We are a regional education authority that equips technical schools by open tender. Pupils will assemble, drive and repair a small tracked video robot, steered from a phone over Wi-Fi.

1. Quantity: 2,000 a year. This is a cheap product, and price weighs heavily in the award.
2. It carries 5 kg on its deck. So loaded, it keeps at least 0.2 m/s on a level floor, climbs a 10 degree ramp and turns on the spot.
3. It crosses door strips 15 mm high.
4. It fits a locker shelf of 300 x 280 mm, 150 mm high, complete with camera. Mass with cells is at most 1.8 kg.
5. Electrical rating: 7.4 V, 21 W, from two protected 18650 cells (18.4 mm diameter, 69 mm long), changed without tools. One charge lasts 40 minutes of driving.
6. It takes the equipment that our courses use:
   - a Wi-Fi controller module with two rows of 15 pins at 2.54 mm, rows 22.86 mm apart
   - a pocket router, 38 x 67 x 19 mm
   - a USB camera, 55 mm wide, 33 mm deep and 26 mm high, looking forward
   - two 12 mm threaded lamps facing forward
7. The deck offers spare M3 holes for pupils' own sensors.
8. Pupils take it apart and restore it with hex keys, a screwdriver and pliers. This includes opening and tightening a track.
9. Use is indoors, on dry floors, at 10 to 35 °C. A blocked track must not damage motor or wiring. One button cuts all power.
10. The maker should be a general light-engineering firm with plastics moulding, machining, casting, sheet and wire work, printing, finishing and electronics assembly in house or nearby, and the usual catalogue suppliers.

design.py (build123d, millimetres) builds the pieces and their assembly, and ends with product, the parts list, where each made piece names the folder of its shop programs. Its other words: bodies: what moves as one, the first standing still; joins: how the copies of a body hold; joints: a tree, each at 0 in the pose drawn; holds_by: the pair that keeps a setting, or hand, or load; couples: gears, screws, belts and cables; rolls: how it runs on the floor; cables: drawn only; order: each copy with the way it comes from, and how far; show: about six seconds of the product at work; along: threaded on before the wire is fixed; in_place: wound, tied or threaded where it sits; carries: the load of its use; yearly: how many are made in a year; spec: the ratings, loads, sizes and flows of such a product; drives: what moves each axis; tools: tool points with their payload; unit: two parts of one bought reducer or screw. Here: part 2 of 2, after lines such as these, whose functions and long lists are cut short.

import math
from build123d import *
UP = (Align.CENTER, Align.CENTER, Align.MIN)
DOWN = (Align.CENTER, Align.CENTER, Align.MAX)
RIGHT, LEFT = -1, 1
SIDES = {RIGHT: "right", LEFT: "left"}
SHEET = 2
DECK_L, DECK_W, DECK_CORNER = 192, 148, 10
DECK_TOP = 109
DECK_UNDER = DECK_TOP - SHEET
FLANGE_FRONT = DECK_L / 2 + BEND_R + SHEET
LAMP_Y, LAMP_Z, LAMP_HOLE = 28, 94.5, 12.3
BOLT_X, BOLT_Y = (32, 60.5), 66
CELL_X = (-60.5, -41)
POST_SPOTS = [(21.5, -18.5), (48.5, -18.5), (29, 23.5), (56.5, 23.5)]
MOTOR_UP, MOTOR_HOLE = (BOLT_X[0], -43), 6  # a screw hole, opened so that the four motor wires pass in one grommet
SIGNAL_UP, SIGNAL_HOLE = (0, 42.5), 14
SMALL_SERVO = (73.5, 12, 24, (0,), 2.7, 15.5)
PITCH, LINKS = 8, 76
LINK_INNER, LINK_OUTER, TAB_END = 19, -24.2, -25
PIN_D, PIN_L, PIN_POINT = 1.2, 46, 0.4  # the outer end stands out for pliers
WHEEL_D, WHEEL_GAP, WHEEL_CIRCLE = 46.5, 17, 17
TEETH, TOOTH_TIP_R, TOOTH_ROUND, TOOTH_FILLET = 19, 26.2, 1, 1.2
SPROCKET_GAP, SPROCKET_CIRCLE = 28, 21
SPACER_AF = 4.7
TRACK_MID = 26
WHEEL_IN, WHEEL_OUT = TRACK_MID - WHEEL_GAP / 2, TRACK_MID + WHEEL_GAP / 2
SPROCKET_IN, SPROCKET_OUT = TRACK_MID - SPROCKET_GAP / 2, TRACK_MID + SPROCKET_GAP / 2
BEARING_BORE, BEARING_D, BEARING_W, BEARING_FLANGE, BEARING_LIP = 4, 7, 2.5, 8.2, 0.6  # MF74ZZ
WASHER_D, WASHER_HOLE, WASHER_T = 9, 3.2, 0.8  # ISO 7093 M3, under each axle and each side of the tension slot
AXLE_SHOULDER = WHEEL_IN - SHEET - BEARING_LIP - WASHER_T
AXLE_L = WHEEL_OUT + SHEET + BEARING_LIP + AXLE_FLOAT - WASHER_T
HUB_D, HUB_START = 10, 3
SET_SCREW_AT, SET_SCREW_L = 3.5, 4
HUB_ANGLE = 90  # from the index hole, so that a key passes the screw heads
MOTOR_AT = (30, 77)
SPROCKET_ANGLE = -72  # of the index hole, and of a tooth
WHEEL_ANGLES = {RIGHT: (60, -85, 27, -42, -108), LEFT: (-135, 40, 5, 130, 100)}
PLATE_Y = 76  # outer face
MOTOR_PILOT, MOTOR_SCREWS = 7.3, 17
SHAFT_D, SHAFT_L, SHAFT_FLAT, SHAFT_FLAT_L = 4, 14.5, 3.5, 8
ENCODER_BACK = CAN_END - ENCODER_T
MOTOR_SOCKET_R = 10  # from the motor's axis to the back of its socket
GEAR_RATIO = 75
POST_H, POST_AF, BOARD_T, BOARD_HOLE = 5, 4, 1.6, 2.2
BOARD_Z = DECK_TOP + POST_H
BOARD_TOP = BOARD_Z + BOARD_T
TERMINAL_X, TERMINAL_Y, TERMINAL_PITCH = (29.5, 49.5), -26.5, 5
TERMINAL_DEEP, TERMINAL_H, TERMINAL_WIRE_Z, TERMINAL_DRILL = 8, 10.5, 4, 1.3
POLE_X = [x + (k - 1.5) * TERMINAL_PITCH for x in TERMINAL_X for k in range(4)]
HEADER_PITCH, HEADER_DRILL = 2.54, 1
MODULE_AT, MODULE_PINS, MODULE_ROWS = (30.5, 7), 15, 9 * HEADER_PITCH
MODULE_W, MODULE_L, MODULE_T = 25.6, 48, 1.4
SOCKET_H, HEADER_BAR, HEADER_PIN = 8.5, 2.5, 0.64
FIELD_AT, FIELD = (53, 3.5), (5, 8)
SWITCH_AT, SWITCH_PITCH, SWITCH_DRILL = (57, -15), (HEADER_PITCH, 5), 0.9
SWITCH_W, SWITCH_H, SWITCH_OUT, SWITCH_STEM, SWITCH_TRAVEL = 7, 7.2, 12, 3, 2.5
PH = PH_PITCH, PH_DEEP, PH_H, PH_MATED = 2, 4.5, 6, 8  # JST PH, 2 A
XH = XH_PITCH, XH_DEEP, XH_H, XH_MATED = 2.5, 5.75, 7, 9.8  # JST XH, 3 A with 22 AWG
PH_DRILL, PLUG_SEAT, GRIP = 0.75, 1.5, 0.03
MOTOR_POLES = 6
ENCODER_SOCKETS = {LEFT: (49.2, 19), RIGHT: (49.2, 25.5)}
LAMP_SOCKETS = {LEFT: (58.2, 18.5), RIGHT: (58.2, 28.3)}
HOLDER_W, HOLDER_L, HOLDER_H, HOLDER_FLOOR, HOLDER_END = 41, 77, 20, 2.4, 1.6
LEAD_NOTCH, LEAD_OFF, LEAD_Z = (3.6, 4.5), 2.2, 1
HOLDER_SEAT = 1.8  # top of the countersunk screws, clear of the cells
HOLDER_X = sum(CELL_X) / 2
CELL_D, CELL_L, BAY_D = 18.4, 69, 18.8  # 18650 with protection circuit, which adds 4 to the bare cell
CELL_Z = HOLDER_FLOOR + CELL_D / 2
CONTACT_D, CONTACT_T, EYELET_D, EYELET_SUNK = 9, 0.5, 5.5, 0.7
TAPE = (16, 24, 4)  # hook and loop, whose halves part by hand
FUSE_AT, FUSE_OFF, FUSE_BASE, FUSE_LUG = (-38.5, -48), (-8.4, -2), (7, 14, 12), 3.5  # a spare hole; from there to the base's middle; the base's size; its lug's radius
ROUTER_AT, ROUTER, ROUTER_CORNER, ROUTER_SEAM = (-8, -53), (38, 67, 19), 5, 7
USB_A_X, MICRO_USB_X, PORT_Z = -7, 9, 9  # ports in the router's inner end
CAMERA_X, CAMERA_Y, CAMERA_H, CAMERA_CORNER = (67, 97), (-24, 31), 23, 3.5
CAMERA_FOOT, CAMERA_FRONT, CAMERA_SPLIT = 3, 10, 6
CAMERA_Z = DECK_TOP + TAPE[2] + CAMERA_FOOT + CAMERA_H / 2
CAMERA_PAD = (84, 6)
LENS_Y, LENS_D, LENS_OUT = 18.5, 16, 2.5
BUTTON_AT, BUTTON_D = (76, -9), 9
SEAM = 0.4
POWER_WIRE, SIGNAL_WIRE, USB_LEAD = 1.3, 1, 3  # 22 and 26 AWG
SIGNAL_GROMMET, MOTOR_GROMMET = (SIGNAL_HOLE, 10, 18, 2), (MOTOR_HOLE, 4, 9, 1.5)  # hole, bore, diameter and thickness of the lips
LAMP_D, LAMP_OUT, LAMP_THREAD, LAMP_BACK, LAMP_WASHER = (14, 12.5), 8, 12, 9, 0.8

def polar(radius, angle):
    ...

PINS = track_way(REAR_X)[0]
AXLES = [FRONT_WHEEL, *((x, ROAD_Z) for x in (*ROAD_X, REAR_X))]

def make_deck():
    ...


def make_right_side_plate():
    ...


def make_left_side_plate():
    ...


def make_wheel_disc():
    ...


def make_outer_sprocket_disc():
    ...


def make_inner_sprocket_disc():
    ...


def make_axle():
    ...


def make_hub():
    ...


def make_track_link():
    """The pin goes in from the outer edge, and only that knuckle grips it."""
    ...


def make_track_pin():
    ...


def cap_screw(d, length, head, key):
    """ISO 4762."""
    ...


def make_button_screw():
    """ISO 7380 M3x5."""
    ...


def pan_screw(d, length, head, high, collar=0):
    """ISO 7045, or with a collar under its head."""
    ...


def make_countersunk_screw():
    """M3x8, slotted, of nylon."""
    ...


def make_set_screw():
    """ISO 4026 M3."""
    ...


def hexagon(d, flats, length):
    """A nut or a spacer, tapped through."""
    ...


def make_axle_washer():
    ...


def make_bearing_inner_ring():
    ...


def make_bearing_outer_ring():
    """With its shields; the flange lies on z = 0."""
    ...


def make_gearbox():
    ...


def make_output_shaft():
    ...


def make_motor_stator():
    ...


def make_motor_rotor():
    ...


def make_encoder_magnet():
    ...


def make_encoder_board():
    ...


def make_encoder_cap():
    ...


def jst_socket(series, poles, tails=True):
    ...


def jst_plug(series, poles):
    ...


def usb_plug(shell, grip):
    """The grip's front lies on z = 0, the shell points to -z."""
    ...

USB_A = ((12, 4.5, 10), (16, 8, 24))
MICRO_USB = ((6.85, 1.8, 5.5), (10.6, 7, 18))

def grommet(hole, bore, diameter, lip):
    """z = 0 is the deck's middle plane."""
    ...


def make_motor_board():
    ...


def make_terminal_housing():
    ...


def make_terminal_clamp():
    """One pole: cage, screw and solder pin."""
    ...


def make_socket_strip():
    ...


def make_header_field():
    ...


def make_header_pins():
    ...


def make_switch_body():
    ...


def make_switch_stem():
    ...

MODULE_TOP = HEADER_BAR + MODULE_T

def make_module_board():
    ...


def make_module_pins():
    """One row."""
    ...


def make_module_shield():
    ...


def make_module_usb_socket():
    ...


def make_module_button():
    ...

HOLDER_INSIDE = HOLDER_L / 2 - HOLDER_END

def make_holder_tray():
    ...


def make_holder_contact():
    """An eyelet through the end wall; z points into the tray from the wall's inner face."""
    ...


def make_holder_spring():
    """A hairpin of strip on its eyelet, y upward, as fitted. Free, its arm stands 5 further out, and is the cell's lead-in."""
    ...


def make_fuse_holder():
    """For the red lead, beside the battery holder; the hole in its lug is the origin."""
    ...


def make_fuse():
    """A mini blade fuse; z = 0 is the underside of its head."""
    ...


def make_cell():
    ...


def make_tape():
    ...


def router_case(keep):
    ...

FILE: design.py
def make_router_base():
    return router_case(Keep.BOTTOM)


def make_router_lid():
    return router_case(Keep.TOP)


def make_router_board():
    """With its radio and its two sockets."""
    wide, long, _ = ROUTER
    with BuildPart() as board:
        with BuildSketch(Plane.XY.offset(4.5)):
            RectangleRounded(wide - 3, long - 3, ROUTER_CORNER - 1.5)
        extrude(amount=1.2)
        with Locations((0, -8, 5.7)):
            Box(18, 26, 3, align=UP)
        for x, (shell, _) in ((USB_A_X, USB_A), (MICRO_USB_X, MICRO_USB)):
            with Locations((x, long / 2 - 1.5, 5.7)):
                Box(shell[0] + 1, shell[2], PORT_Z + shell[1] / 2 - 5.2, align=(Align.CENTER, Align.MAX, Align.MIN))
            with Locations((x, long / 2, PORT_Z)):
                Box(shell[0], 2 * shell[2], shell[1], mode=Mode.SUBTRACT)
    return board.part


CAMERA_NECK = CAMERA_X[1] - CAMERA_FRONT
CAMERA_PANES = [(CAMERA_Y[0], CAMERA_SPLIT - 0.3), (CAMERA_SPLIT + 0.3, CAMERA_Y[1])]


def pane(x, y0, y1, inset=0):
    """A rounded rectangle across the camera's front."""
    with BuildSketch(Plane.YZ.offset(x)) as face:
        with Locations(((y0 + y1) / 2, 0)):
            RectangleRounded(y1 - y0 - 2 * inset, CAMERA_H - 2 * inset, CAMERA_CORNER - inset)
    return face.sketch


def make_camera_case():
    outside, inside = pane(CAMERA_X[0], *CAMERA_Y), pane(CAMERA_X[0] + 1.5, *CAMERA_Y, 1.5)
    with BuildPart() as case:
        extrude(outside, amount=CAMERA_NECK - CAMERA_X[0])
        fillet(case.faces().sort_by(Axis.X)[0].edges(), 2.5)
        chamfer(case.faces().sort_by(Axis.X)[-1].edges(), SEAM)
        extrude(inside, amount=CAMERA_NECK - CAMERA_X[0], mode=Mode.SUBTRACT)
        with Locations((*CAMERA_PAD, -CAMERA_H / 2)):
            Box(*TAPE[:2], CAMERA_FOOT, align=DOWN)
        with Locations((*BUTTON_AT, CAMERA_H / 2)):
            Cylinder(BUTTON_D / 2, 1, align=DOWN, mode=Mode.SUBTRACT)
        with Locations((SMALL_SERVO[0], 0, -CAMERA_H / 2)):
            Cylinder(USB_LEAD / 2 + 0.3, 4, mode=Mode.SUBTRACT)  # for the lead
    return case.part


def make_camera_front():
    """Two frames, each with a raised rim in front of a seam, and the lens's focusing ring."""
    rim = CAMERA_X[1] - 1.5
    frames, seams, rims = ([pane(x, *y, inset) for y in CAMERA_PANES] for x, inset in ((CAMERA_NECK, 0), (rim - SEAM, SEAM), (rim, 0)))
    recesses = [pane(rim + floor, *y, 1.5) for y, floor in zip(CAMERA_PANES, (0, 1))]
    web, axis = pane(CAMERA_NECK, *CAMERA_Y), Plane.YZ.offset(CAMERA_X[1]) * Pos(LENS_Y, 0)
    with BuildPart() as front:
        for sections, long in ((frames, rim - SEAM - CAMERA_NECK), (seams, SEAM), (rims, CAMERA_X[1] - rim)):
            for section in sections:
                extrude(section, amount=long)
        fillet([e for f in front.faces().group_by(Axis.X)[-1] for e in f.edges()], 0.6)
        extrude(web, amount=1.5)
        for recess in recesses:
            extrude(recess, amount=1.5, mode=Mode.SUBTRACT)
        with Locations(axis):
            Cylinder(LENS_D / 2, 2 * LENS_OUT)
        fillet(front.edges().sort_by(Axis.X)[-1], 0.6)
        with Locations(axis):
            Cylinder(LENS_D / 2 - 2, 2 * CAMERA_FRONT, mode=Mode.SUBTRACT)
            with Locations((0, 0, LENS_OUT - 1.3)):
                Torus(LENS_D / 2, SEAM, mode=Mode.SUBTRACT)
            with Locations((0, 0, LENS_OUT)):
                Cone(LENS_D / 2 - 2, LENS_D / 2 - 1.5, 0.5, align=DOWN, mode=Mode.SUBTRACT)
                Box(2 * LENS_D, 1, 1, rotation=(0, 0, 55), mode=Mode.SUBTRACT)  # notches for the focusing key
    return front.part


def make_camera_grille():
    face = pane(CAMERA_X[1] - 1.5, *CAMERA_PANES[0], 1.5)
    with BuildPart() as grille:
        extrude(face, amount=1)
        with Locations((CAMERA_X[1] - 0.5, sum(CAMERA_PANES[0]) / 2, 0)):
            with Locations(*[(0, 0, k) for k in range(-9, 10)]):
                Box(0.3, CAMERA_SPLIT - CAMERA_Y[0] - 6, 0.5, mode=Mode.SUBTRACT)
    return grille.part


def make_camera_lens():
    """The barrel, on the sensor's board inside the case."""
    face = pane(CAMERA_NECK - 1.2, *CAMERA_Y, 1.5)
    with BuildPart() as lens:
        extrude(face, amount=1.2)
        with Locations(Plane.YZ.offset(CAMERA_NECK) * Pos(LENS_Y, 0)):
            Cylinder(LENS_D / 2 - 2, CAMERA_FRONT + LENS_OUT - 0.5, align=UP)
            with Locations((0, 0, CAMERA_FRONT + LENS_OUT - 0.5)):
                Cone(2, LENS_D / 2 - 2.6, 3.5, align=DOWN, mode=Mode.SUBTRACT)
    return lens.part


def make_camera_button():
    with BuildPart() as button:
        with Locations((*BUTTON_AT, CAMERA_H / 2 - 1)):
            Cylinder(BUTTON_D / 2, 1.2, align=UP)
        fillet(button.edges().sort_by(Axis.Z)[-1], 0.2)
    return button.part


# ================================================================ lamp, bought; z = 0 is the flange's front
def make_lamp_bezel():
    with BuildPart() as bezel:
        with BuildSketch(Plane.XZ):
            Polygon((4, -LAMP_BACK), (LAMP_THREAD / 2, -LAMP_BACK), (LAMP_THREAD / 2, LAMP_WASHER), (LAMP_D[0] / 2, LAMP_WASHER), (LAMP_D[1] / 2, LAMP_OUT),
                    (LAMP_D[1] / 2 - 0.7, LAMP_OUT), (4, 2.5), align=None)
        revolve(axis=Axis.Z)
    return bezel.part


def make_lamp_led():
    with BuildPart() as led:
        with Locations((0, 0, -LAMP_BACK)):
            Cylinder(4 + GRIP / 2, LAMP_BACK + LAMP_OUT - 0.5, align=UP)
        fillet(led.edges().sort_by(Axis.Z)[-1], 3.8)
        with Locations((0, 0, -LAMP_BACK)):
            with GridLocations(HEADER_PITCH, 0, 2, 1):
                Box(0.5, 0.5, 3, align=DOWN)
    return led.part


def make_lamp_washer():
    with BuildPart() as washer:
        Cylinder(8, LAMP_WASHER, align=UP)
        Hole(LAMP_THREAD / 2 + 0.05)
    return washer.part


# ================================================================ where the copies stand
FLIP = Rot(180, 0, 0)
along = lambda z: Pos(0, 0, z)


def station(side, at, angle=0):
    """A frame on a side plate's outer face, z outward."""
    return Location(Plane((at[0], side * PLATE_Y, at[1]), x_dir=(1, 0, 0), z_dir=(0, side, 0))) * Rot(0, 0, angle)


def link_places(side):
    """Both tracks have the wide edge outside, so the left one runs the other way round."""
    pins = PINS if side == RIGHT else PINS[::-1]
    ways = [Vector(b[0] - a[0], 0, b[1] - a[1]) for a, b in zip(pins, pins[1:] + pins[:1])]
    return [Location(Plane((x, side * (PLATE_Y + TRACK_MID), z), x_dir=way, z_dir=way.cross(Vector(0, -side, 0)))) for (x, z), way in zip(pins, ways)]


three = lambda circle: [Rot(0, 0, 120 * k) * Pos(circle / 2, 0) for k in range(3)]
WHEELS = [station(side, at, angle) for side in SIDES for at, angle in zip(AXLES, WHEEL_ANGLES[side])]
SPROCKETS = [station(side, MOTOR_AT, -side * SPROCKET_ANGLE) for side in SIDES]
HUBS = [place * Rot(0, 0, HUB_ANGLE) for place in SPROCKETS]
MOTORS = [station(side, MOTOR_AT) * along(-SHEET) for side in SIDES]
MOTOR_SOCKET = Pos(MOTOR_SOCKET_R, 0, ENCODER_BACK - XH_DEEP / 2) * Rot(0, 90, 90)
BEARING_SEATS = [along(WASHER_T + AXLE_SHOULDER), along(WHEEL_OUT + SHEET + BEARING_LIP) * FLIP]
REAR_WHEELS = (len(AXLES) - 1, 2 * len(AXLES) - 1)
TRACK = [place for side in SIDES for place in link_places(side)]
BOLTS = [(i * x, side * BOLT_Y) for side in SIDES for i in (-1, 1) for x in BOLT_X]
LAMPS = [Location(Plane.YZ.offset(FLANGE_FRONT)) * Pos(side * LAMP_Y, LAMP_Z) for side in SIDES]
MODULE = Pos(*MODULE_AT, BOARD_TOP + SOCKET_H)
HOLDER = Pos(HOLDER_X, 0, DECK_TOP)
CONTACTS = [Pos(x, end * HOLDER_INSIDE, DECK_TOP + CELL_Z) * Rot(90, 90 - 90 * end, 0) for x, plus in zip(CELL_X, (1, -1)) for end in (plus, -plus)]  # plus, minus of each cell
ROUTER_PLACE = Pos(*ROUTER_AT, DECK_TOP + TAPE[2])
PORTS = [ROUTER_PLACE * Pos(x, ROUTER[1] / 2, PORT_Z) * Rot(-90, 0, 0) for x in (USB_A_X, MICRO_USB_X)]
CAMERA = along(CAMERA_Z)
TAPES = [*((ROUTER_AT[0], ROUTER_AT[1] + y) for y in (-8, 20)), CAMERA_PAD]

if __name__ == "__main__":
    wheel_disc, axle, link, pin = make_wheel_disc(), make_axle(), make_track_link(), make_track_pin()
    inner_disc, outer_disc, hub = make_inner_sprocket_disc(), make_outer_sprocket_disc(), make_hub()
    m3x8, m3x12, m4x16, nut = cap_screw(3, 8, 5.5, 2.5), cap_screw(3, 12, 5.5, 2.5), cap_screw(4, 16, 7, 3), hexagon(3, 5.5, 2.4)
    tip_screw, board_screw, motor_screw = pan_screw(2, 6, 3.6, 1.6, collar=4.8), pan_screw(2, 4, 4, 1.6), make_button_screw()
    set_screw, holder_screw, axle_washer = make_set_screw(), make_countersunk_screw(), make_axle_washer()
    short_spacer, long_spacer, post = hexagon(3, SPACER_AF, WHEEL_GAP), hexagon(3, SPACER_AF, SPROCKET_GAP), hexagon(2, POST_AF, POST_H)
    inner_ring, outer_ring = make_bearing_inner_ring(), make_bearing_outer_ring()
    gearbox, shaft, stator, rotor = make_gearbox(), make_output_shaft(), make_motor_stator(), make_motor_rotor()
    magnet, encoder, cap = make_encoder_magnet(), make_encoder_board(), make_encoder_cap()
    socket6, plug6 = jst_socket(XH, MOTOR_POLES, tails=False), jst_plug(XH, MOTOR_POLES)
    socket4, plug4, socket2, plug2 = jst_socket(PH, 4), jst_plug(PH, 4), jst_socket(PH, 2), jst_plug(PH, 2)
    terminal, clamp, strip, pin_row, key = make_terminal_housing(), make_terminal_clamp(), make_socket_strip(), make_module_pins(), make_module_button()
    contact, spring, cell, tape = make_holder_contact(), make_holder_spring(), make_cell(), make_tape()
    signal_grommet, motor_grommet = grommet(*SIGNAL_GROMMET), grommet(*MOTOR_GROMMET)
    bezel, led, washer, lamp_nut = make_lamp_bezel(), make_lamp_led(), make_lamp_washer(), hexagon(LAMP_THREAD, 14, 2.5)
    assembly = Compound(children=[
        Location() * make_deck(),  # Deck-1
        Location() * make_right_side_plate(),  # Right side plate-1
        Location() * make_left_side_plate(),  # Left side plate-1
        *[Pos(x, y, DECK_TOP) * m3x12 for x, y in BOLTS],  # Deck screw
        *[Pos(x, y, DECK_UNDER - SHEET) * FLIP * nut for x, y in BOLTS],  # Deck nut
        *[w * along(WASHER_T) * axle for w in WHEELS],  # Axle
        *[w * axle_washer for w in WHEELS],  # Axle washer
        *[WHEELS[k] * along(-SHEET) * FLIP * axle_washer for k in REAR_WHEELS],  # Slot washer
        *[w * along(-SHEET - WASHER_T * (k in REAR_WHEELS)) * FLIP * m3x8 for k, w in enumerate(WHEELS)],  # Axle screw
        *[w * along(WASHER_T + AXLE_L) * tip_screw for w in WHEELS],  # Retaining screw
        *[w * seat * inner_ring for w in WHEELS for seat in BEARING_SEATS],  # Bearing inner ring
        *[w * seat * outer_ring for w in WHEELS for seat in BEARING_SEATS],  # Bearing outer ring
        *[w * face * wheel_disc for w in WHEELS for face in (along(WHEEL_IN) * FLIP, along(WHEEL_OUT))],  # Wheel disc
        *[w * spot * along(WHEEL_IN) * short_spacer for w in WHEELS for spot in three(WHEEL_CIRCLE)],  # Wheel spacer
        *[w * spot * end * m3x8 for w in WHEELS for end in (along(WHEEL_IN - SHEET) * FLIP, along(WHEEL_OUT + SHEET)) for spot in three(WHEEL_CIRCLE)],  # Wheel screw
        *[s * along(SPROCKET_IN - SHEET) * inner_disc for s in SPROCKETS],  # Inner sprocket disc
        *[s * along(SPROCKET_OUT) * outer_disc for s in SPROCKETS],  # Outer sprocket disc
        *[s * spot * along(SPROCKET_IN) * long_spacer for s in SPROCKETS for spot in three(SPROCKET_CIRCLE)],  # Sprocket spacer
        *[s * spot * end * m3x8 for s in SPROCKETS for end in (along(SPROCKET_IN - SHEET) * FLIP, along(SPROCKET_OUT + SHEET)) for spot in three(SPROCKET_CIRCLE)],  # Sprocket screw
        *[s * along(HUB_START) * hub for s in HUBS],  # Hub
        *[s * along(SPROCKET_OUT + SHEET) * m4x16 for s in SPROCKETS],  # Hub screw
        *[s * along(HUB_START + SET_SCREW_AT) * Rot(0, turn, 0) * along(tip + SET_SCREW_L) * set_screw for s in HUBS for turn, tip in ((90, SHAFT_FLAT - SHAFT_D / 2), (-90, SHAFT_D / 2))],  # Set screw
        *[m * gearbox for m in MOTORS],  # Gearbox
        *[s * along(-SHEET) * shaft for s in HUBS],  # Output shaft
        *[m * stator for m in MOTORS],  # Motor stator
        *[m * rotor for m in MOTORS],  # Motor rotor
        *[m * magnet for m in MOTORS],  # Encoder magnet
        *[m * encoder for m in MOTORS],  # Encoder board
        *[m * cap for m in MOTORS],  # Encoder cap
        *[m * MOTOR_SOCKET * socket6 for m in MOTORS],  # Motor socket
        *[m * MOTOR_SOCKET * plug6 for m in MOTORS],  # Motor plug
        *[m * Pos(i * MOTOR_SCREWS / 2, 0, SHEET) * motor_screw for m in MOTORS for i in (-1, 1)],  # Motor screw
        *[place * link for place in TRACK],  # Track link
        *[place * Pos(0, LINK_INNER) * Rot(90, 0, 0) * pin for place in TRACK],  # Track pin
        *[lamp * bezel for lamp in LAMPS],  # Lamp bezel
        *[lamp * led for lamp in LAMPS],  # Lamp LED
        *[lamp * washer for lamp in LAMPS],  # Lamp washer
        *[lamp * along(-SHEET) * FLIP * lamp_nut for lamp in LAMPS],  # Lamp nut
        *[Pos(x, y, DECK_TOP) * post for x, y in POST_SPOTS],  # Board post
        *[Pos(x, y, 0) * end * board_screw for end in (along(DECK_UNDER) * FLIP, along(BOARD_TOP)) for x, y in POST_SPOTS],  # Board screw
        along(BOARD_Z) * make_motor_board(),  # Motor board-1
        *[Pos(x, TERMINAL_Y, BOARD_TOP) * terminal for x in TERMINAL_X],  # Terminal block
        *[Pos(x, TERMINAL_Y, BOARD_TOP) * clamp for x in POLE_X],  # Terminal clamp
        *[MODULE * Pos(i * MODULE_ROWS / 2, 0, -SOCKET_H) * strip for i in (-1, 1)],  # Socket strip
        Pos(*FIELD_AT, BOARD_TOP) * make_header_field(),  # Header field-1
        Pos(*FIELD_AT, BOARD_TOP) * make_header_pins(),  # Header pins-1
        Pos(*SWITCH_AT, BOARD_TOP) * make_switch_body(),  # Power switch-1
        Pos(*SWITCH_AT, BOARD_TOP) * make_switch_stem(),  # Power button-1
        *[Pos(*at, BOARD_TOP) * socket4 for at in ENCODER_SOCKETS.values()],  # Encoder socket
        *[Pos(*at, BOARD_TOP) * plug4 for at in ENCODER_SOCKETS.values()],  # Encoder plug
        *[Pos(*at, BOARD_TOP) * socket2 for at in LAMP_SOCKETS.values()],  # Lamp socket
        *[Pos(*at, BOARD_TOP) * plug2 for at in LAMP_SOCKETS.values()],  # Lamp plug
        MODULE * make_module_board(),  # Controller board-1
        *[MODULE * Pos(i * MODULE_ROWS / 2, 0) * pin_row for i in (-1, 1)],  # Controller pins
        MODULE * make_module_shield(),  # Controller shield-1
        MODULE * make_module_usb_socket(),  # Controller USB socket-1
        *[MODULE * Pos(i * 6.5, 3.5 - MODULE_L / 2, MODULE_TOP) * key for i in (-1, 1)],  # Controller key
        HOLDER * make_holder_tray(),  # Battery holder-1
        *[place * contact for place in CONTACTS],  # Battery contact
        *[place * spring for place in CONTACTS[1::2]],  # Battery spring
        *[place * along(CONTACT_T + CELL_L) * FLIP * cell for place in CONTACTS[::2]],  # Cell
        *[Pos(x, 0, DECK_TOP + HOLDER_SEAT) * holder_screw for x in CELL_X],  # Holder screw
        *[Pos(x, 0, DECK_UNDER) * FLIP * nut for x in CELL_X],  # Holder nut
        Pos(*FUSE_AT, DECK_TOP) * make_fuse_holder(),  # Fuse holder-1
        Pos(*FUSE_AT, DECK_TOP + SHEET) * m3x8,  # Fuse screw-1
        Pos(*FUSE_AT, DECK_UNDER) * FLIP * nut,  # Fuse nut-1
        Pos(FUSE_AT[0] + FUSE_OFF[0], FUSE_AT[1] + FUSE_OFF[1], DECK_TOP + FUSE_BASE[2]) * make_fuse(),  # Main fuse-1
        Pos(*SIGNAL_UP, DECK_TOP - SHEET / 2) * signal_grommet,  # Grommet-1
        Pos(*MOTOR_UP, DECK_TOP - SHEET / 2) * motor_grommet,  # Motor grommet-1
        *[Pos(x, y, DECK_TOP) * tape for x, y in TAPES],  # Hook and loop pad
        ROUTER_PLACE * make_router_base(),  # Router base-1
        ROUTER_PLACE * make_router_lid(),  # Router lid-1
        ROUTER_PLACE * make_router_board(),  # Router board-1
        PORTS[0] * usb_plug(*USB_A),  # Camera plug-1
        PORTS[1] * usb_plug(*MICRO_USB),  # Router supply plug-1
        CAMERA * make_camera_case(),  # Camera case-1
        CAMERA * make_camera_front(),  # Camera front-1
        CAMERA * make_camera_grille(),  # Camera grille-1
        CAMERA * make_camera_lens(),  # Camera lens-1
        CAMERA * make_camera_button(),  # Camera button-1
    ])

# ================================================================ the product
GOLD = "#e0b020 aluminium"
ALUMINIUM = "aluminium 5052-H32"
GEARMOTOR = "gear motor 25GA-370, 9 V, 150 rpm, 0.29 N m, with spur gearbox 75:1 and Hall encoder"
BEARING = "flanged ball bearing MF74ZZ 4 x 7 x 2.5"
CONTROLLER = "NodeMCU ESP8266 Wi-Fi controller module, 5 V 0.5 W"
BATTERY_HOLDER = "battery holder 2 x 18650 with flat spring contacts and 22 AWG PTFE leads, 7.4 V 7 A"
WIFI_ROUTER = "pocket Wi-Fi router with USB host, 5 V 1.5 W"
WEBCAM = "USB camera 720p, 5 V 1 W"
LAMP = "white LED lamp 8 mm, 20 mA, in a chromed M12 bezel with washer and nut"
TERMINAL = "terminal block, 4 poles, pcb 5.00 mm, 300 V, 10 A"
HEADER = "pin header 5x8, 2.54 mm pitch, straight"
WASHER = "large washer ISO7093 M3, 9 x 0.8, zinc steel"
SWITCH = "PCB latching push switch 7 x 7, self-locking"


def copies(name, first, count=1):
    """Names of copies, numbered from 1, while first is counted from 0."""
    return [f"{name}-{first + k + 1}" for k in range(count)]


def one(name, k):
    return f"{name}-{k + 1}"


def bought(name, material, finish, grams, *threads, **more):
    return {"bought": name, "material": material, "finish": finish, "grams": grams, **({"threads": list(threads)} if threads else {}), **more}


def thread(d, pitch, start, end, male=False):
    return {"male": male, "d": d, "pitch": pitch, "from": list(start), "to": list(end)}


def spacer(d, pitch, length, grams):
    return bought(f"hexagon standoff M{d} x {length}, female-female, brass", "brass", "brass", grams,
                  thread(d, pitch, (0, 0, 0), (0, 0, length / 2)), thread(d, pitch, (0, 0, length), (0, 0, length / 2)))


def put(names, way=None, travel=20):
    step = {"put": [names] if isinstance(names, str) else list(names)}
    return {**step, "from": list(way), "travel": travel} if way else step


ABOVE, BELOW, AHEAD, BEHIND = (0, 0, 1), (0, 0, -1), (1, 0, 0), (-1, 0, 0)
WHEEL_NAMES = [f"{SIDES[side]} {name}" for side in SIDES for name in ("front wheel", "road wheel 1", "road wheel 2", "road wheel 3", "rear wheel")]
MOTOR_PARTS = ("Gearbox", "Output shaft", "Motor stator", "Motor rotor", "Encoder magnet", "Encoder board", "Encoder cap", "Motor socket")


def wheel_steps(w, out, back):
    """The bare axle is screwed on first, gripped by its whole length. The inner screws are tightened before their disc goes on, as the side plate
    then covers them; the outer screws are tightened on the axle, which is their disc's pilot."""
    name, bearing = WHEEL_NAMES[w], lambda k: [one("Bearing inner ring", k), one("Bearing outer ring", k)]
    screw = [one("Axle screw", w)]
    inner = [put(one("Wheel disc", 2 * w)), put(bearing(2 * w), back), put(copies("Wheel spacer", 3 * w, 3), out), put(copies("Wheel screw", 6 * w, 3), back)]
    outer = [put(one("Wheel disc", 2 * w + 1)), put(bearing(2 * w + 1), out)]
    if w in REAR_WHEELS:
        screw = "@" + name + " screw"
        yield {"group": screw[1:], "steps": [put(one("Axle screw", w)), put(one("Slot washer", REAR_WHEELS.index(w)), out)]}
    yield from (put(screw, back), put(one("Axle washer", w), out), put(one("Axle", w), out),
                {"group": name + " inner half", "steps": inner}, put(f"@{name} inner half", out, 40),
                {"group": name + " outer half", "steps": outer}, put(f"@{name} outer half", out),
                put(copies("Wheel screw", 6 * w + 3, 3), out), put(one("Retaining screw", w), out))


def sprocket_steps(s, out, back):
    return [put(one("Inner sprocket disc", s)), put(copies("Sprocket spacer", 3 * s, 3), out), put(copies("Sprocket screw", 6 * s, 3), back),
            put(one("Outer sprocket disc", s), out), put(copies("Sprocket screw", 6 * s + 3, 3), out), put(one("Hub", s), back, 45), put(one("Hub screw", s), out)]


def side_steps(s, side):
    """A side is built up on its plate, while a straight driver reaches both faces."""
    out, back = (0, side, 0), (0, -side, 0)
    flat = HUBS[s].x_axis.direction
    steps = [put(f"{SIDES[side].capitalize()} side plate-1"), put([one(name, s) for name in MOTOR_PARTS], back), put(copies("Motor screw", 2 * s, 2), out),
             {"group": f"{SIDES[side]} sprocket", "steps": sprocket_steps(s, out, back)}, put(f"@{SIDES[side]} sprocket", out),
             put(one("Set screw", 2 * s), flat, 6), put(one("Set screw", 2 * s + 1), -flat, 6), put(one("Motor plug", s), AHEAD)]
    return steps + [step for w in range(5 * s, 5 * s + 5) for step in wheel_steps(w, out, back)]


def track_steps(s, side):
    """Each link drops over the fingers of the one before and is pinned from the outer edge."""
    first, last = LINKS * s, LINKS * (s + 1) - 1
    pin = lambda k: put(one("Track pin", k), (0, side, 0), PIN_L + 2)
    steps = [put(one("Track link", first))]
    for k in range(first + 1, last):
        steps += [put(one("Track link", k), TRACK[k].z_axis.direction, 12), pin(k)]
    return steps + [{"put": [one("Track link", last)], "in_place": "wound"}, pin(last), pin(first)]


def driven(distance):
    """The robot, its sprockets and its wheels after driving so far."""
    return {"roll": distance, **{f"{name} sprocket": 360 * distance / (TEETH * PITCH) for name in SIDES.values()},
            **{name: math.degrees(2 * distance / WHEEL_D) for name in WHEEL_NAMES}}


def wire(colour, d, *corners):
    """A wire from corner to corner, each bend as wide as its legs allow."""
    spots = [Vector(c) for c in corners]
    legs = [b - a for a, b in zip(spots, spots[1:])]
    ways = [leg.normalized() for leg in legs]
    turns = [0, *(math.tan(math.radians(a.get_angle(b)) / 2) for a, b in zip(ways, ways[1:])), 0]
    radii = [min((leg.length - 0.5) / max(a + b, 0.01), 12 * d) for leg, a, b in zip(legs, turns, turns[1:])]
    stations = [(spots[0], ways[0])]
    for k in range(1, len(legs)):
        reach = turns[k] * min(radii[k - 1], radii[k])
        stations += [(spots[k] - ways[k - 1] * reach, ways[k - 1]), (spots[k] + ways[k] * reach, ways[k])][:2 if reach > 0.01 else 1]
    stations.append((spots[-1], ways[-1]))
    return {"d": d, "finish": f"{colour} plastic", "through": [["frame", [round(v, 2) for v in spot], [round(v, 3) for v in way]] for spot, way in stations]}


PAIR = ((1, "red"), (-1, "black"))
WIRE_Z, PLUG_TOP = BOARD_TOP + TERMINAL_WIRE_Z, BOARD_TOP + PH_MATED


def motor_pole(side, pole, out):
    """From a pole of a motor's plug straight forward. The poles are: motor, ground, channel A, channel B, 3.3 V, motor."""
    spot = (MOTORS[side == LEFT] * MOTOR_SOCKET * Pos((pole - (MOTOR_POLES - 1) / 2) * XH_PITCH, 0, XH_MATED)).position
    return spot, spot + Vector(out, 0, 0)


def to_terminal(pole, out):
    return (POLE_X[pole], TERMINAL_Y - out, WIRE_Z), (POLE_X[pole], TERMINAL_Y, WIRE_Z)


def signal_way(side, place, join_x, pole):
    """One of a side's six signal wires, which lie one above another: back under the deck, up through the grommet, forward, and down into its plug."""
    y, step, top = SIGNAL_UP[1] + side, 1.2 * place, PLUG_TOP + 6 + side
    x, low, high = SIGNAL_UP[0] - 3.9 + step, 94 + step, 121 - step
    return (join_x, y, low), (x, y, low), (x, y, high), (pole[0], y, high), (pole[0], y, top), (*pole, top), (*pole, PLUG_TOP)


def motor_wires():
    for s, side in enumerate(SIDES):
        for k, (_, colour) in enumerate(PAIR):
            terminal, upper = 2 * s + k, k != s
            hole = [c + v for c, v in zip(MOTOR_UP, polar(1.2, 225 - 90 * terminal))]
            low = 96.5 + 1.5 * (terminal > 1)
            yield wire(colour, POWER_WIRE, *motor_pole(side, (MOTOR_POLES - 1) * k, 10 + 8 * s), (60 + 8 * s, hole[1], 87 + 4 * s + 3 * upper), (*hole, low),
                       (*hole, DECK_UNDER - MOTOR_GROMMET[3]), (*hole, DECK_TOP + MOTOR_GROMMET[3]), (*hole, WIRE_Z), *to_terminal(terminal, 8))


def encoder_wires():
    for side, (x, y) in ENCODER_SOCKETS.items():
        for k, colour in enumerate(("black", "yellow", "green", "blue")):
            across, stagger = ([(56, 3, 91 + 1.8 * k)], 0) if side == RIGHT else ([], 1.6 * k)
            yield wire(colour, SIGNAL_WIRE, *motor_pole(side, 1 + k, 7 + stagger), *across, *signal_way(side, k, 46 + 10 * side + stagger, (x + (k - 1.5) * PH_PITCH, y)))


def lamp_wires():
    x, z = FLANGE_FRONT - LAMP_BACK - 3, LAMP_Z
    for side, (plug_x, plug_y) in LAMP_SOCKETS.items():
        for place, i, colour in ((4, 1, "yellow"), (5, -1, "black")):
            y = side * LAMP_Y + i * HEADER_PITCH / 2
            across = [(x - 7 + i, 18, z + 5 - i)] if side == RIGHT else []
            yield wire(colour, SIGNAL_WIRE, (x, y, z), (x - 7 + i, y, z), *across, *signal_way(side, place, 64 + 4 * side, (plug_x - i * PH_PITCH / 2, plug_y)))


def battery_wires():
    """The link between the cells, and the pair, which stays on top of the deck: red through the main fuse and black round it, then round the router,
    under its plugs, and to terminals 5 and 6."""
    wall, z, reach = HOLDER_INSIDE - POWER_WIRE / 2 - 0.05, DECK_TOP + CELL_Z, CONTACT_D / 2
    yield wire("black", POWER_WIRE, (CELL_X[0] + reach, wall, z), (CELL_X[1] - reach, wall, z))
    gap = (HOLDER_X + HOLDER_W / 2 + ROUTER_AT[0] - ROUTER[0] / 2) / 2
    for k, (i, colour) in enumerate(PAIR):
        eyelet, notch = Vector(CELL_X[1 - k], -wall, z), Vector(HOLDER_X + i * LEAD_OFF / 2, -wall, DECK_TOP + LEAD_Z)
        down, low, turn = (notch - eyelet).normalized(), DECK_TOP + LEAD_Z, (-54.5, -60.5)[k]
        start = [eyelet + down * reach, notch - down * 4.7, notch]
        if colour == "red":
            yield wire(colour, POWER_WIRE, *start, (notch.X, FUSE_AT[1] + FUSE_OFF[1] + FUSE_BASE[1] / 2, low))
            start = [(FUSE_AT[0] + FUSE_OFF[0] + FUSE_BASE[0] / 2, turn, low)]
        else:
            start += [(notch.X, turn + 5, low), (notch.X, turn, low), (notch.X + 5, turn, low)]
        yield wire(colour, POWER_WIRE, *start, (gap - 0.7 * i, turn, low),
                   (gap - 0.7 * i, -20, low), (gap - 0.7 * i, -13 + 0.7 * i, low), (15 + 0.7 * i, -13 + 0.7 * i, low), (15 + 0.7 * i, -26, low),
                   (15 + 0.7 * i, -33 + 0.7 * i, low), (25 + 7 * k, -33 + 0.7 * i, low), (31 + 6 * k, -33 + 0.7 * i, 112.5), (37 + 5 * k, -38, 115), *to_terminal(4 + k, 12))


def router_wires():
    plug = (PORTS[1] * along(MICRO_USB[1][2])).position
    for k, (i, colour) in enumerate(PAIR):
        yield wire(colour, POWER_WIRE, (plug.X - 0.7 * i, plug.Y, plug.Z), (plug.X - 0.7 * i, 7 + i, plug.Z), (13 + 0.7 * i, 7 + i, plug.Z), (13 + 0.7 * i, -36 + 0.7 * i, 112),
                   (26, -36 + 0.7 * i, 112), (44 + 4 * k, -40 + i, 111), *to_terminal(6 + k, 14 + k))


def camera_lead():
    """Down through the small servo opening and up through the large one, which both pass its plug."""
    plug, x, low, y = (PORTS[0] * along(USB_A[1][2])).position, SMALL_SERVO[0], 100, 15.5
    return wire("black", USB_LEAD, (CAMERA_NECK - 1.2, 0, CAMERA_Z), (x, 0, CAMERA_Z), (x, 0, low), (40, 0, low), (plug.X, y, low), (plug.X, y, plug.Z), plug)


POSTS = len(POST_SPOTS)
BOARD_PARTS = [*copies("Terminal block", 0, 2), *copies("Socket strip", 0, 2), "Header field-1", "Power switch-1", *copies("Encoder socket", 0, 2), *copies("Lamp socket", 0, 2)]

product = {
    "name": "Tracked Wi-Fi video robot",
    "yearly": 2000,
    "pieces": {
        "Deck": {"folder": "deck", "material": ALUMINIUM, "finish": GOLD},
        "Right side plate": {"folder": "right_side_plate", "material": ALUMINIUM, "finish": GOLD},
        "Left side plate": {"folder": "left_side_plate", "material": ALUMINIUM, "finish": GOLD},
        "Wheel disc": {"folder": "wheel_disc", "material": ALUMINIUM, "finish": GOLD},
        "Inner sprocket disc": {"folder": "inner_sprocket_disc", "material": ALUMINIUM, "finish": GOLD},
        "Outer sprocket disc": {"folder": "outer_sprocket_disc", "material": ALUMINIUM, "finish": GOLD},
        "Axle": {"folder": "axle", "material": "stainless steel 303", "finish": "stainless steel"},
        "Hub": {"folder": "hub", "material": "aluminium 6061-T6", "finish": "aluminium"},
        "Track link": {"folder": "track_link", "material": "acetal (POM)", "finish": "black plastic"},
        "Track pin": {"folder": "track_pin", "material": "stainless steel 304", "finish": "stainless steel"},
        "Motor board": {"folder": "motor_board", "material": "FR4", "finish": "black plastic"},
        # the screws of deck, motors, sprockets, wheels, axles, board and fuse holder are ordered with a nylon patch, which no join names
        "Deck screw": {"bought": "ISO4762 M3x12", "finish": "stainless steel"},
        "Deck nut": {"bought": "ISO4032 M3", "finish": "stainless steel"},
        "Axle screw": {"bought": "ISO4762 M3x8", "finish": "stainless steel"},
        "Wheel screw": {"bought": "ISO4762 M3x8", "finish": "stainless steel"},
        "Sprocket screw": {"bought": "ISO4762 M3x8", "finish": "stainless steel"},
        "Hub screw": {"bought": "ISO4762 M4x16", "finish": "stainless steel"},
        "Set screw": {"bought": "ISO4026 M3x4"},
        "Motor screw": {"bought": "ISO7380 M3x5", "finish": "stainless steel"},
        "Board screw": {"bought": "ISO7045 M2x4"},
        "Holder screw": bought("slotted countersunk screw M3x8, nylon", "pa66", "white plastic", 0.07, thread(3, 0.5, (0, 0, -1.3), (0, 0, -8), True)),
        "Holder nut": {"bought": "ISO4032 M3"},
        "Retaining screw": bought("pan head screw with collar M2x6, cross recess", "stainless steel 304", "stainless steel", 0.27, thread(2, 0.4, (0, 0, 0), (0, 0, -6), True)),
        "Wheel spacer": spacer(3, 0.5, WHEEL_GAP, 1.9),
        "Sprocket spacer": spacer(3, 0.5, SPROCKET_GAP, 3.2),
        "Board post": spacer(2, 0.4, POST_H, 0.49),
        "Axle washer": bought(WASHER, "mild steel", "zinc steel", 0.35),
        "Slot washer": bought(WASHER, "mild steel", "zinc steel", 0.35),
        "Bearing inner ring": bought(BEARING, "bearing steel", "steel", 0.12),
        "Bearing outer ring": bought(BEARING, "bearing steel", "steel", 0.28),
        "Gearbox": bought(GEARMOTOR, "steel", "zinc steel", 38, *(thread(3, 0.5, (i * MOTOR_SCREWS / 2, 0, 0), (i * MOTOR_SCREWS / 2, 0, -4)) for i in (-1, 1))),
        "Output shaft": bought(GEARMOTOR, "steel", "steel", 6),
        "Motor stator": bought(GEARMOTOR, "steel", "zinc steel", 32),
        "Motor rotor": bought(GEARMOTOR, "steel", "copper", 17),
        "Encoder magnet": bought(GEARMOTOR, "ferrite", "dark grey plastic", 1.7),
        "Encoder board": bought(GEARMOTOR, "FR4", "green plastic", 1.5),
        "Encoder cap": bought(GEARMOTOR, "ABS", "black plastic", 1.4),
        "Motor socket": bought(GEARMOTOR, "pa66", "white plastic", 0.5),
        "Motor plug": bought("JST XH plug, 6 poles, 3 A, on the motor lead", "pa66", "white plastic", 0.8),
        "Lamp bezel": bought(LAMP, "brass", "chrome", 8, thread(LAMP_THREAD, 0.75, (0, 0, 0), (0, 0, -LAMP_BACK), True)),
        "Lamp LED": bought(LAMP, "epoxy", "clear", 0.9),
        "Lamp washer": bought(LAMP, "pa66", "white plastic", 0.1),
        "Lamp nut": bought(LAMP, "brass", "nickel", 1.2, thread(LAMP_THREAD, 0.75, (0, 0, 0), (0, 0, 2.5))),

        "Terminal block": bought(TERMINAL, "pa66", "#2468c0 plastic", 1.2),
        "Terminal clamp": bought(TERMINAL, "brass, tinned", "tin", 0.6),
        "Socket strip": bought("pin header, female 1x15, 2.54 mm pitch, 8.5 mm high", "pbt", "black plastic", 0.7),
        "Header field": bought(HEADER, "pbt", "black plastic", 1.1),
        "Header pins": bought(HEADER, "brass, tinned", "tin", 1.1),
        "Power switch": bought(SWITCH, "pa66", "black plastic", 0.62),
        "Power button": bought(SWITCH, "pom", "white plastic", 0.08),
        "Encoder socket": bought("JST PH board socket, 4 poles", "pa66", "white plastic", 0.25),
        "Encoder plug": bought("JST PH plug, 4 poles, on the motor lead", "pa66", "white plastic", 0.25),
        "Lamp socket": bought("JST PH board socket, 2 poles", "pa66", "white plastic", 0.15),
        "Lamp plug": bought("JST PH plug, 2 poles, on the lamp lead", "pa66", "white plastic", 0.15),
        "Controller board": bought(CONTROLLER, "FR4", "black plastic", 5),
        "Controller pins": bought(CONTROLLER, "brass, tinned", "tin", 0.6),
        "Controller shield": bought(CONTROLLER, "nickel silver", "nickel", 0.8),
        "Controller USB socket": bought(CONTROLLER, "stainless steel 304", "nickel", 0.25),
        "Controller key": bought(CONTROLLER, "stainless steel 304", "nickel", 0.05),
        "Battery holder": bought(BATTERY_HOLDER, "ABS", "black plastic", 15),
        "Battery contact": bought(BATTERY_HOLDER, "brass, nickel plated", "nickel", 0.4),
        "Battery spring": bought(BATTERY_HOLDER, "spring steel, nickel plated", "nickel", 0.43, flexible=True),
        "Cell": bought("lithium cell 18650, 3.7 V 2600 mAh, 10 A, with protection circuit and PTC thermistor", "steel", "#2f9e55 plastic", 46),
        "Fuse holder": bought("base for one mini blade fuse, with a lug for M3 and 22 AWG PTFE leads", "pa66", "black plastic", 2),
        "Fuse screw": {"bought": "ISO4762 M3x8", "finish": "stainless steel"},
        "Fuse nut": {"bought": "ISO4032 M3", "finish": "stainless steel"},
        "Main fuse": bought("mini blade fuse 5 A, 32 V", "pa66", "#c89860 plastic", 0.6),
        "Grommet": bought("rubber grommet for a 14 mm hole, 14 x 10, 2 mm panel", "rubber", "black rubber", 1.1, flexible=True),
        "Motor grommet": bought("rubber grommet for a 6 mm hole, 6 x 4, 2 mm panel", "rubber", "black rubber", 0.2, flexible=True),
        "Hook and loop pad": bought("hook-and-loop pad 16 x 24 x 4, both halves, with self-adhesive backs", "pa66", "dark grey plastic", 0.6),
        "Router base": bought(WIFI_ROUTER, "ABS", "white plastic", 6),
        "Router lid": bought(WIFI_ROUTER, "ABS", "white plastic", 7),
        "Router board": bought(WIFI_ROUTER, "FR4", "green plastic", 14),
        "Camera plug": bought("USB plug, USB-A, moulded on the camera's lead", "pvc", "black plastic", 6),
        "Router supply plug": bought("USB plug, micro-B, moulded on a two-core lead, 2 A", "pvc", "white plastic", 2.5),
        "Camera case": bought(WEBCAM, "ABS", "#2c2c30 plastic", 10),
        "Camera front": bought(WEBCAM, "ABS", "chrome", 9),
        "Camera grille": bought(WEBCAM, "ABS", "#d8d8dc plastic", 0.5),
        "Camera lens": bought(WEBCAM, "glass", "black plastic", 8),
        "Camera button": bought(WEBCAM, "ABS", "#d04830 plastic", 0.1),
    },
    "bodies": {
        "frame": ["Deck-1"],
        **{f"{name} sprocket": [*(one(p, s) for p in ("Inner sprocket disc", "Outer sprocket disc", "Hub", "Hub screw", "Output shaft")),
                                *copies("Sprocket spacer", 3 * s, 3), *copies("Sprocket screw", 6 * s, 6), *copies("Set screw", 2 * s, 2)] for s, name in enumerate(SIDES.values())},
        **{f"{name} rotor": [one("Motor rotor", s), one("Encoder magnet", s)] for s, name in enumerate(SIDES.values())},
        **{name: [*copies("Wheel disc", 2 * w, 2), *copies("Bearing outer ring", 2 * w, 2), *copies("Wheel spacer", 3 * w, 3), *copies("Wheel screw", 6 * w, 6)] for w, name in enumerate(WHEEL_NAMES)},
        "power button": ["Power button-1"],
    },
    "joins": [
        *([one("Track pin", k), one("Track link", k), "press"] for k in range(2 * LINKS)),
        # each pin is a hinge in the four free knuckles of the link behind
        *([one("Track link", LINKS * s + k), one("Track pin", LINKS * s + (k + 1) % LINKS), "linked"] for s in range(2) for k in range(LINKS)),
        # a transition fit: the flanges, the axle's shoulder and the retaining screw keep the bearings in
        *([one("Bearing outer ring", k), one("Wheel disc", k), "press"] for k in range(20)),
        *([part, "Motor board-1", "solder"] for part in BOARD_PARTS),
        # plugs and the controller's pins hold by their sprung contacts and pull out by hand
        *([one(f"{kind} plug", s), one(f"{kind} socket", s), "press"] for kind in ("Motor", "Encoder", "Lamp") for s in range(2)),
        *([one("Controller pins", s), one("Socket strip", s), "press"] for s in range(2)),
        ["Camera plug-1", "Router board-1", "press"], ["Router supply plug-1", "Router board-1", "press"],
        *([one("Lamp LED", s), one("Lamp bezel", s), "press"] for s in range(2)),
        ["Header pins-1", "Header field-1", "press"],
        ["Main fuse-1", "Fuse holder-1", "press"],
        *([one("Cell", s), "Battery holder-1", "snap"] for s in range(2)),
        *([one("Hook and loop pad", k), part, "glue"] for k, held in enumerate(2 * ["Router base-1"] + ["Camera case-1"]) for part in ("Deck-1", held)),
    ],
    "joints": [
        *({"name": f"{name} {part}", "type": "hinge", "on": "frame", "moves": f"{name} {part}", "at": [MOTOR_AT[0], side * PLATE_Y, MOTOR_AT[1]], "axis": [0, 1, 0]}
          for side, name in SIDES.items() for part in ("sprocket", "rotor")),
        *({"name": name, "type": "hinge", "on": "frame", "moves": name, "at": list((place * along(TRACK_MID)).position), "axis": [0, 1, 0]} for name, place in zip(WHEEL_NAMES, WHEELS)),
        {"name": "power button", "type": "slide", "on": "frame", "moves": "power button", "at": [*SWITCH_AT, BOARD_TOP + SWITCH_OUT], "axis": [0, 0, -1], "range": [0, SWITCH_TRAVEL],
         "holds_by": ["Power button-1", "Power switch-1"]},
    ],
    "couples": [
        *({"follows": f"{name} rotor", "drive": f"{name} sprocket", "ratio": GEAR_RATIO, "between": [one("Motor rotor", s), one("Output shaft", s)], "unit": True} for s, name in enumerate(SIDES.values())),
    ],
    "rolls": {"along": [1, 0, 0], "wheels": []},  # it runs on its tracks, and no wheel touches the floor
    # the gearmotor's ratings at 9 V; on the cells' 7.4 V, behind its bridge's 2.9 A limit, it peaks at 0.6 N m and turns 740 degrees a second
    "drives": [{"joint": f"{name} sprocket", "by": [one("Motor stator", s), one("Motor rotor", s)], "rated": 0.29, "peak": 0.93, "speed": 900, "brake": False} for s, name in enumerate(SIDES.values())],
    "tools": [{"on": "Deck-1", "at": [0, 0, DECK_TOP], "payload_kg": 5}],
    "carries": [{"on": ["Deck-1"], "newtons": 50}],
    # Rails: 7.4 V from two protected cells in a 7 A holder, 2.7 A running and at most 6.5 A for the seconds of a double stall, through fuse F1 (5 A) in the red lead at the holder, on the red and black pair to terminals 5 and 6
    #   and the 5 milliohm MOSFETs Q1 and Q2 back to back, which also block reversed cells; 5 V 2 A from converter U3 for controller (through a diode, so that its USB socket feeds
    #   nothing else), lamps and (terminals 7 and 8) the router, which feeds the camera by USB; 3.3 V 0.25 A from U4.
    # Motors: a MOSFET bridge each (right: driver U1, enable D2, direction D4; left: U2, enable D1, direction D3; pulsed at 1 kHz), by terminals 1-4 and the outer poles of the
    #   motor's 3 A plug. Comparator U6 limits each bridge to 2.9 A, and a resettable fuse (F2, F3: 1.6 A, 12 V; on the warm board it holds the motor's rated 1.2 A) or the controller, after half a second without encoder pulses, ends a stall.
    #   With its enable low, as at start-up and while the controller is flashed or unplugged, a bridge shorts the winding; there is no other brake.
    # Encoders: ground, channels A and B, and 3.3 V on the inner four poles, to J4 (left; D6, D7) and J5 (right; D5, D0). Lamps: J6 and J7, 16 mA through 120 ohms.
    # Stop: the latching power button opens Q1 and Q2, which cuts both bridges.
    "cables": [*motor_wires(), *encoder_wires(), *lamp_wires(), *battery_wires(), *router_wires(), camera_lead()],
    "order": [
        put("Deck-1"),
        put(["Grommet-1", "Motor grommet-1"], ABOVE),
        put(copies("Board post", 0, POSTS), ABOVE), put(copies("Board screw", 0, POSTS), BELOW),
        *(step for s in range(2) for step in (put([one(p, s) for p in ("Lamp bezel", "Lamp LED", "Lamp washer")], AHEAD), put(one("Lamp nut", s), BEHIND))),
        put(["Battery holder-1", *copies("Battery contact", 0, 4), *copies("Battery spring", 0, 2)], ABOVE), put(copies("Holder screw", 0, 2), ABOVE, 30), put(copies("Holder nut", 0, 2), BELOW),
        put("Fuse holder-1", ABOVE), put("Fuse screw-1", ABOVE), put("Fuse nut-1", BELOW), put("Main fuse-1", ABOVE),
        *(step for s, (side, name) in enumerate(SIDES.items()) for step in (
            {"group": f"{name} side", "steps": side_steps(s, side)}, put(f"@{name} side", (0, side, 0), 80),
            put(copies("Deck screw", 4 * s, 4), ABOVE), {"put": copies("Deck nut", 4 * s, 4), "path": [[0, 0, -9], [-DECK_L, 0, 0]]})),
        *(step for s, (side, name) in enumerate(SIDES.items()) for step in ({"group": f"{name} track", "steps": track_steps(s, side)}, {"put": [f"@{name} track"], "in_place": "wound"})),
        {"group": "motor board", "steps": [
            put("Motor board-1"), *(put([one("Terminal block", k), *copies("Terminal clamp", 4 * k, 4)], ABOVE) for k in range(2)),
            put(["Power switch-1", "Power button-1"], ABOVE), put(["Header field-1", "Header pins-1"], ABOVE),
            put([p for p in BOARD_PARTS if not p.startswith(("Terminal", "Power", "Header"))], ABOVE)]},
        put("@motor board", ABOVE), put(copies("Board screw", POSTS, POSTS), ABOVE),
        put(["Controller board-1", *copies("Controller pins", 0, 2), "Controller shield-1", "Controller USB socket-1", *copies("Controller key", 0, 2)], ABOVE),
        put([*copies("Encoder plug", 0, 2), *copies("Lamp plug", 0, 2)], ABOVE),
        put(copies("Hook and loop pad", 0, 3), ABOVE),
        put(["Router base-1", "Router lid-1", "Router board-1"], ABOVE),
        put([f"Camera {p}-1" for p in ("case", "front", "grille", "lens", "button")], ABOVE),
        put(["Camera plug-1", "Router supply plug-1"], (0, 1, 0), 15),
        put(copies("Cell", 0, 2), ABOVE),
    ],
    "show": [{"move": {"power button": SWITCH_TRAVEL}, "seconds": 0.3}, {"move": {"power button": 1.5}, "seconds": 0.2}, {"light": True, "seconds": 0.5},
             {"move": driven(3 * TEETH * PITCH), "seconds": 2.5}, {"move": driven(0), "seconds": 2.5}],
    "spec": {"grams": 1600, "size": [270, None, None], "volts": 7.4, "watts": 21},
}
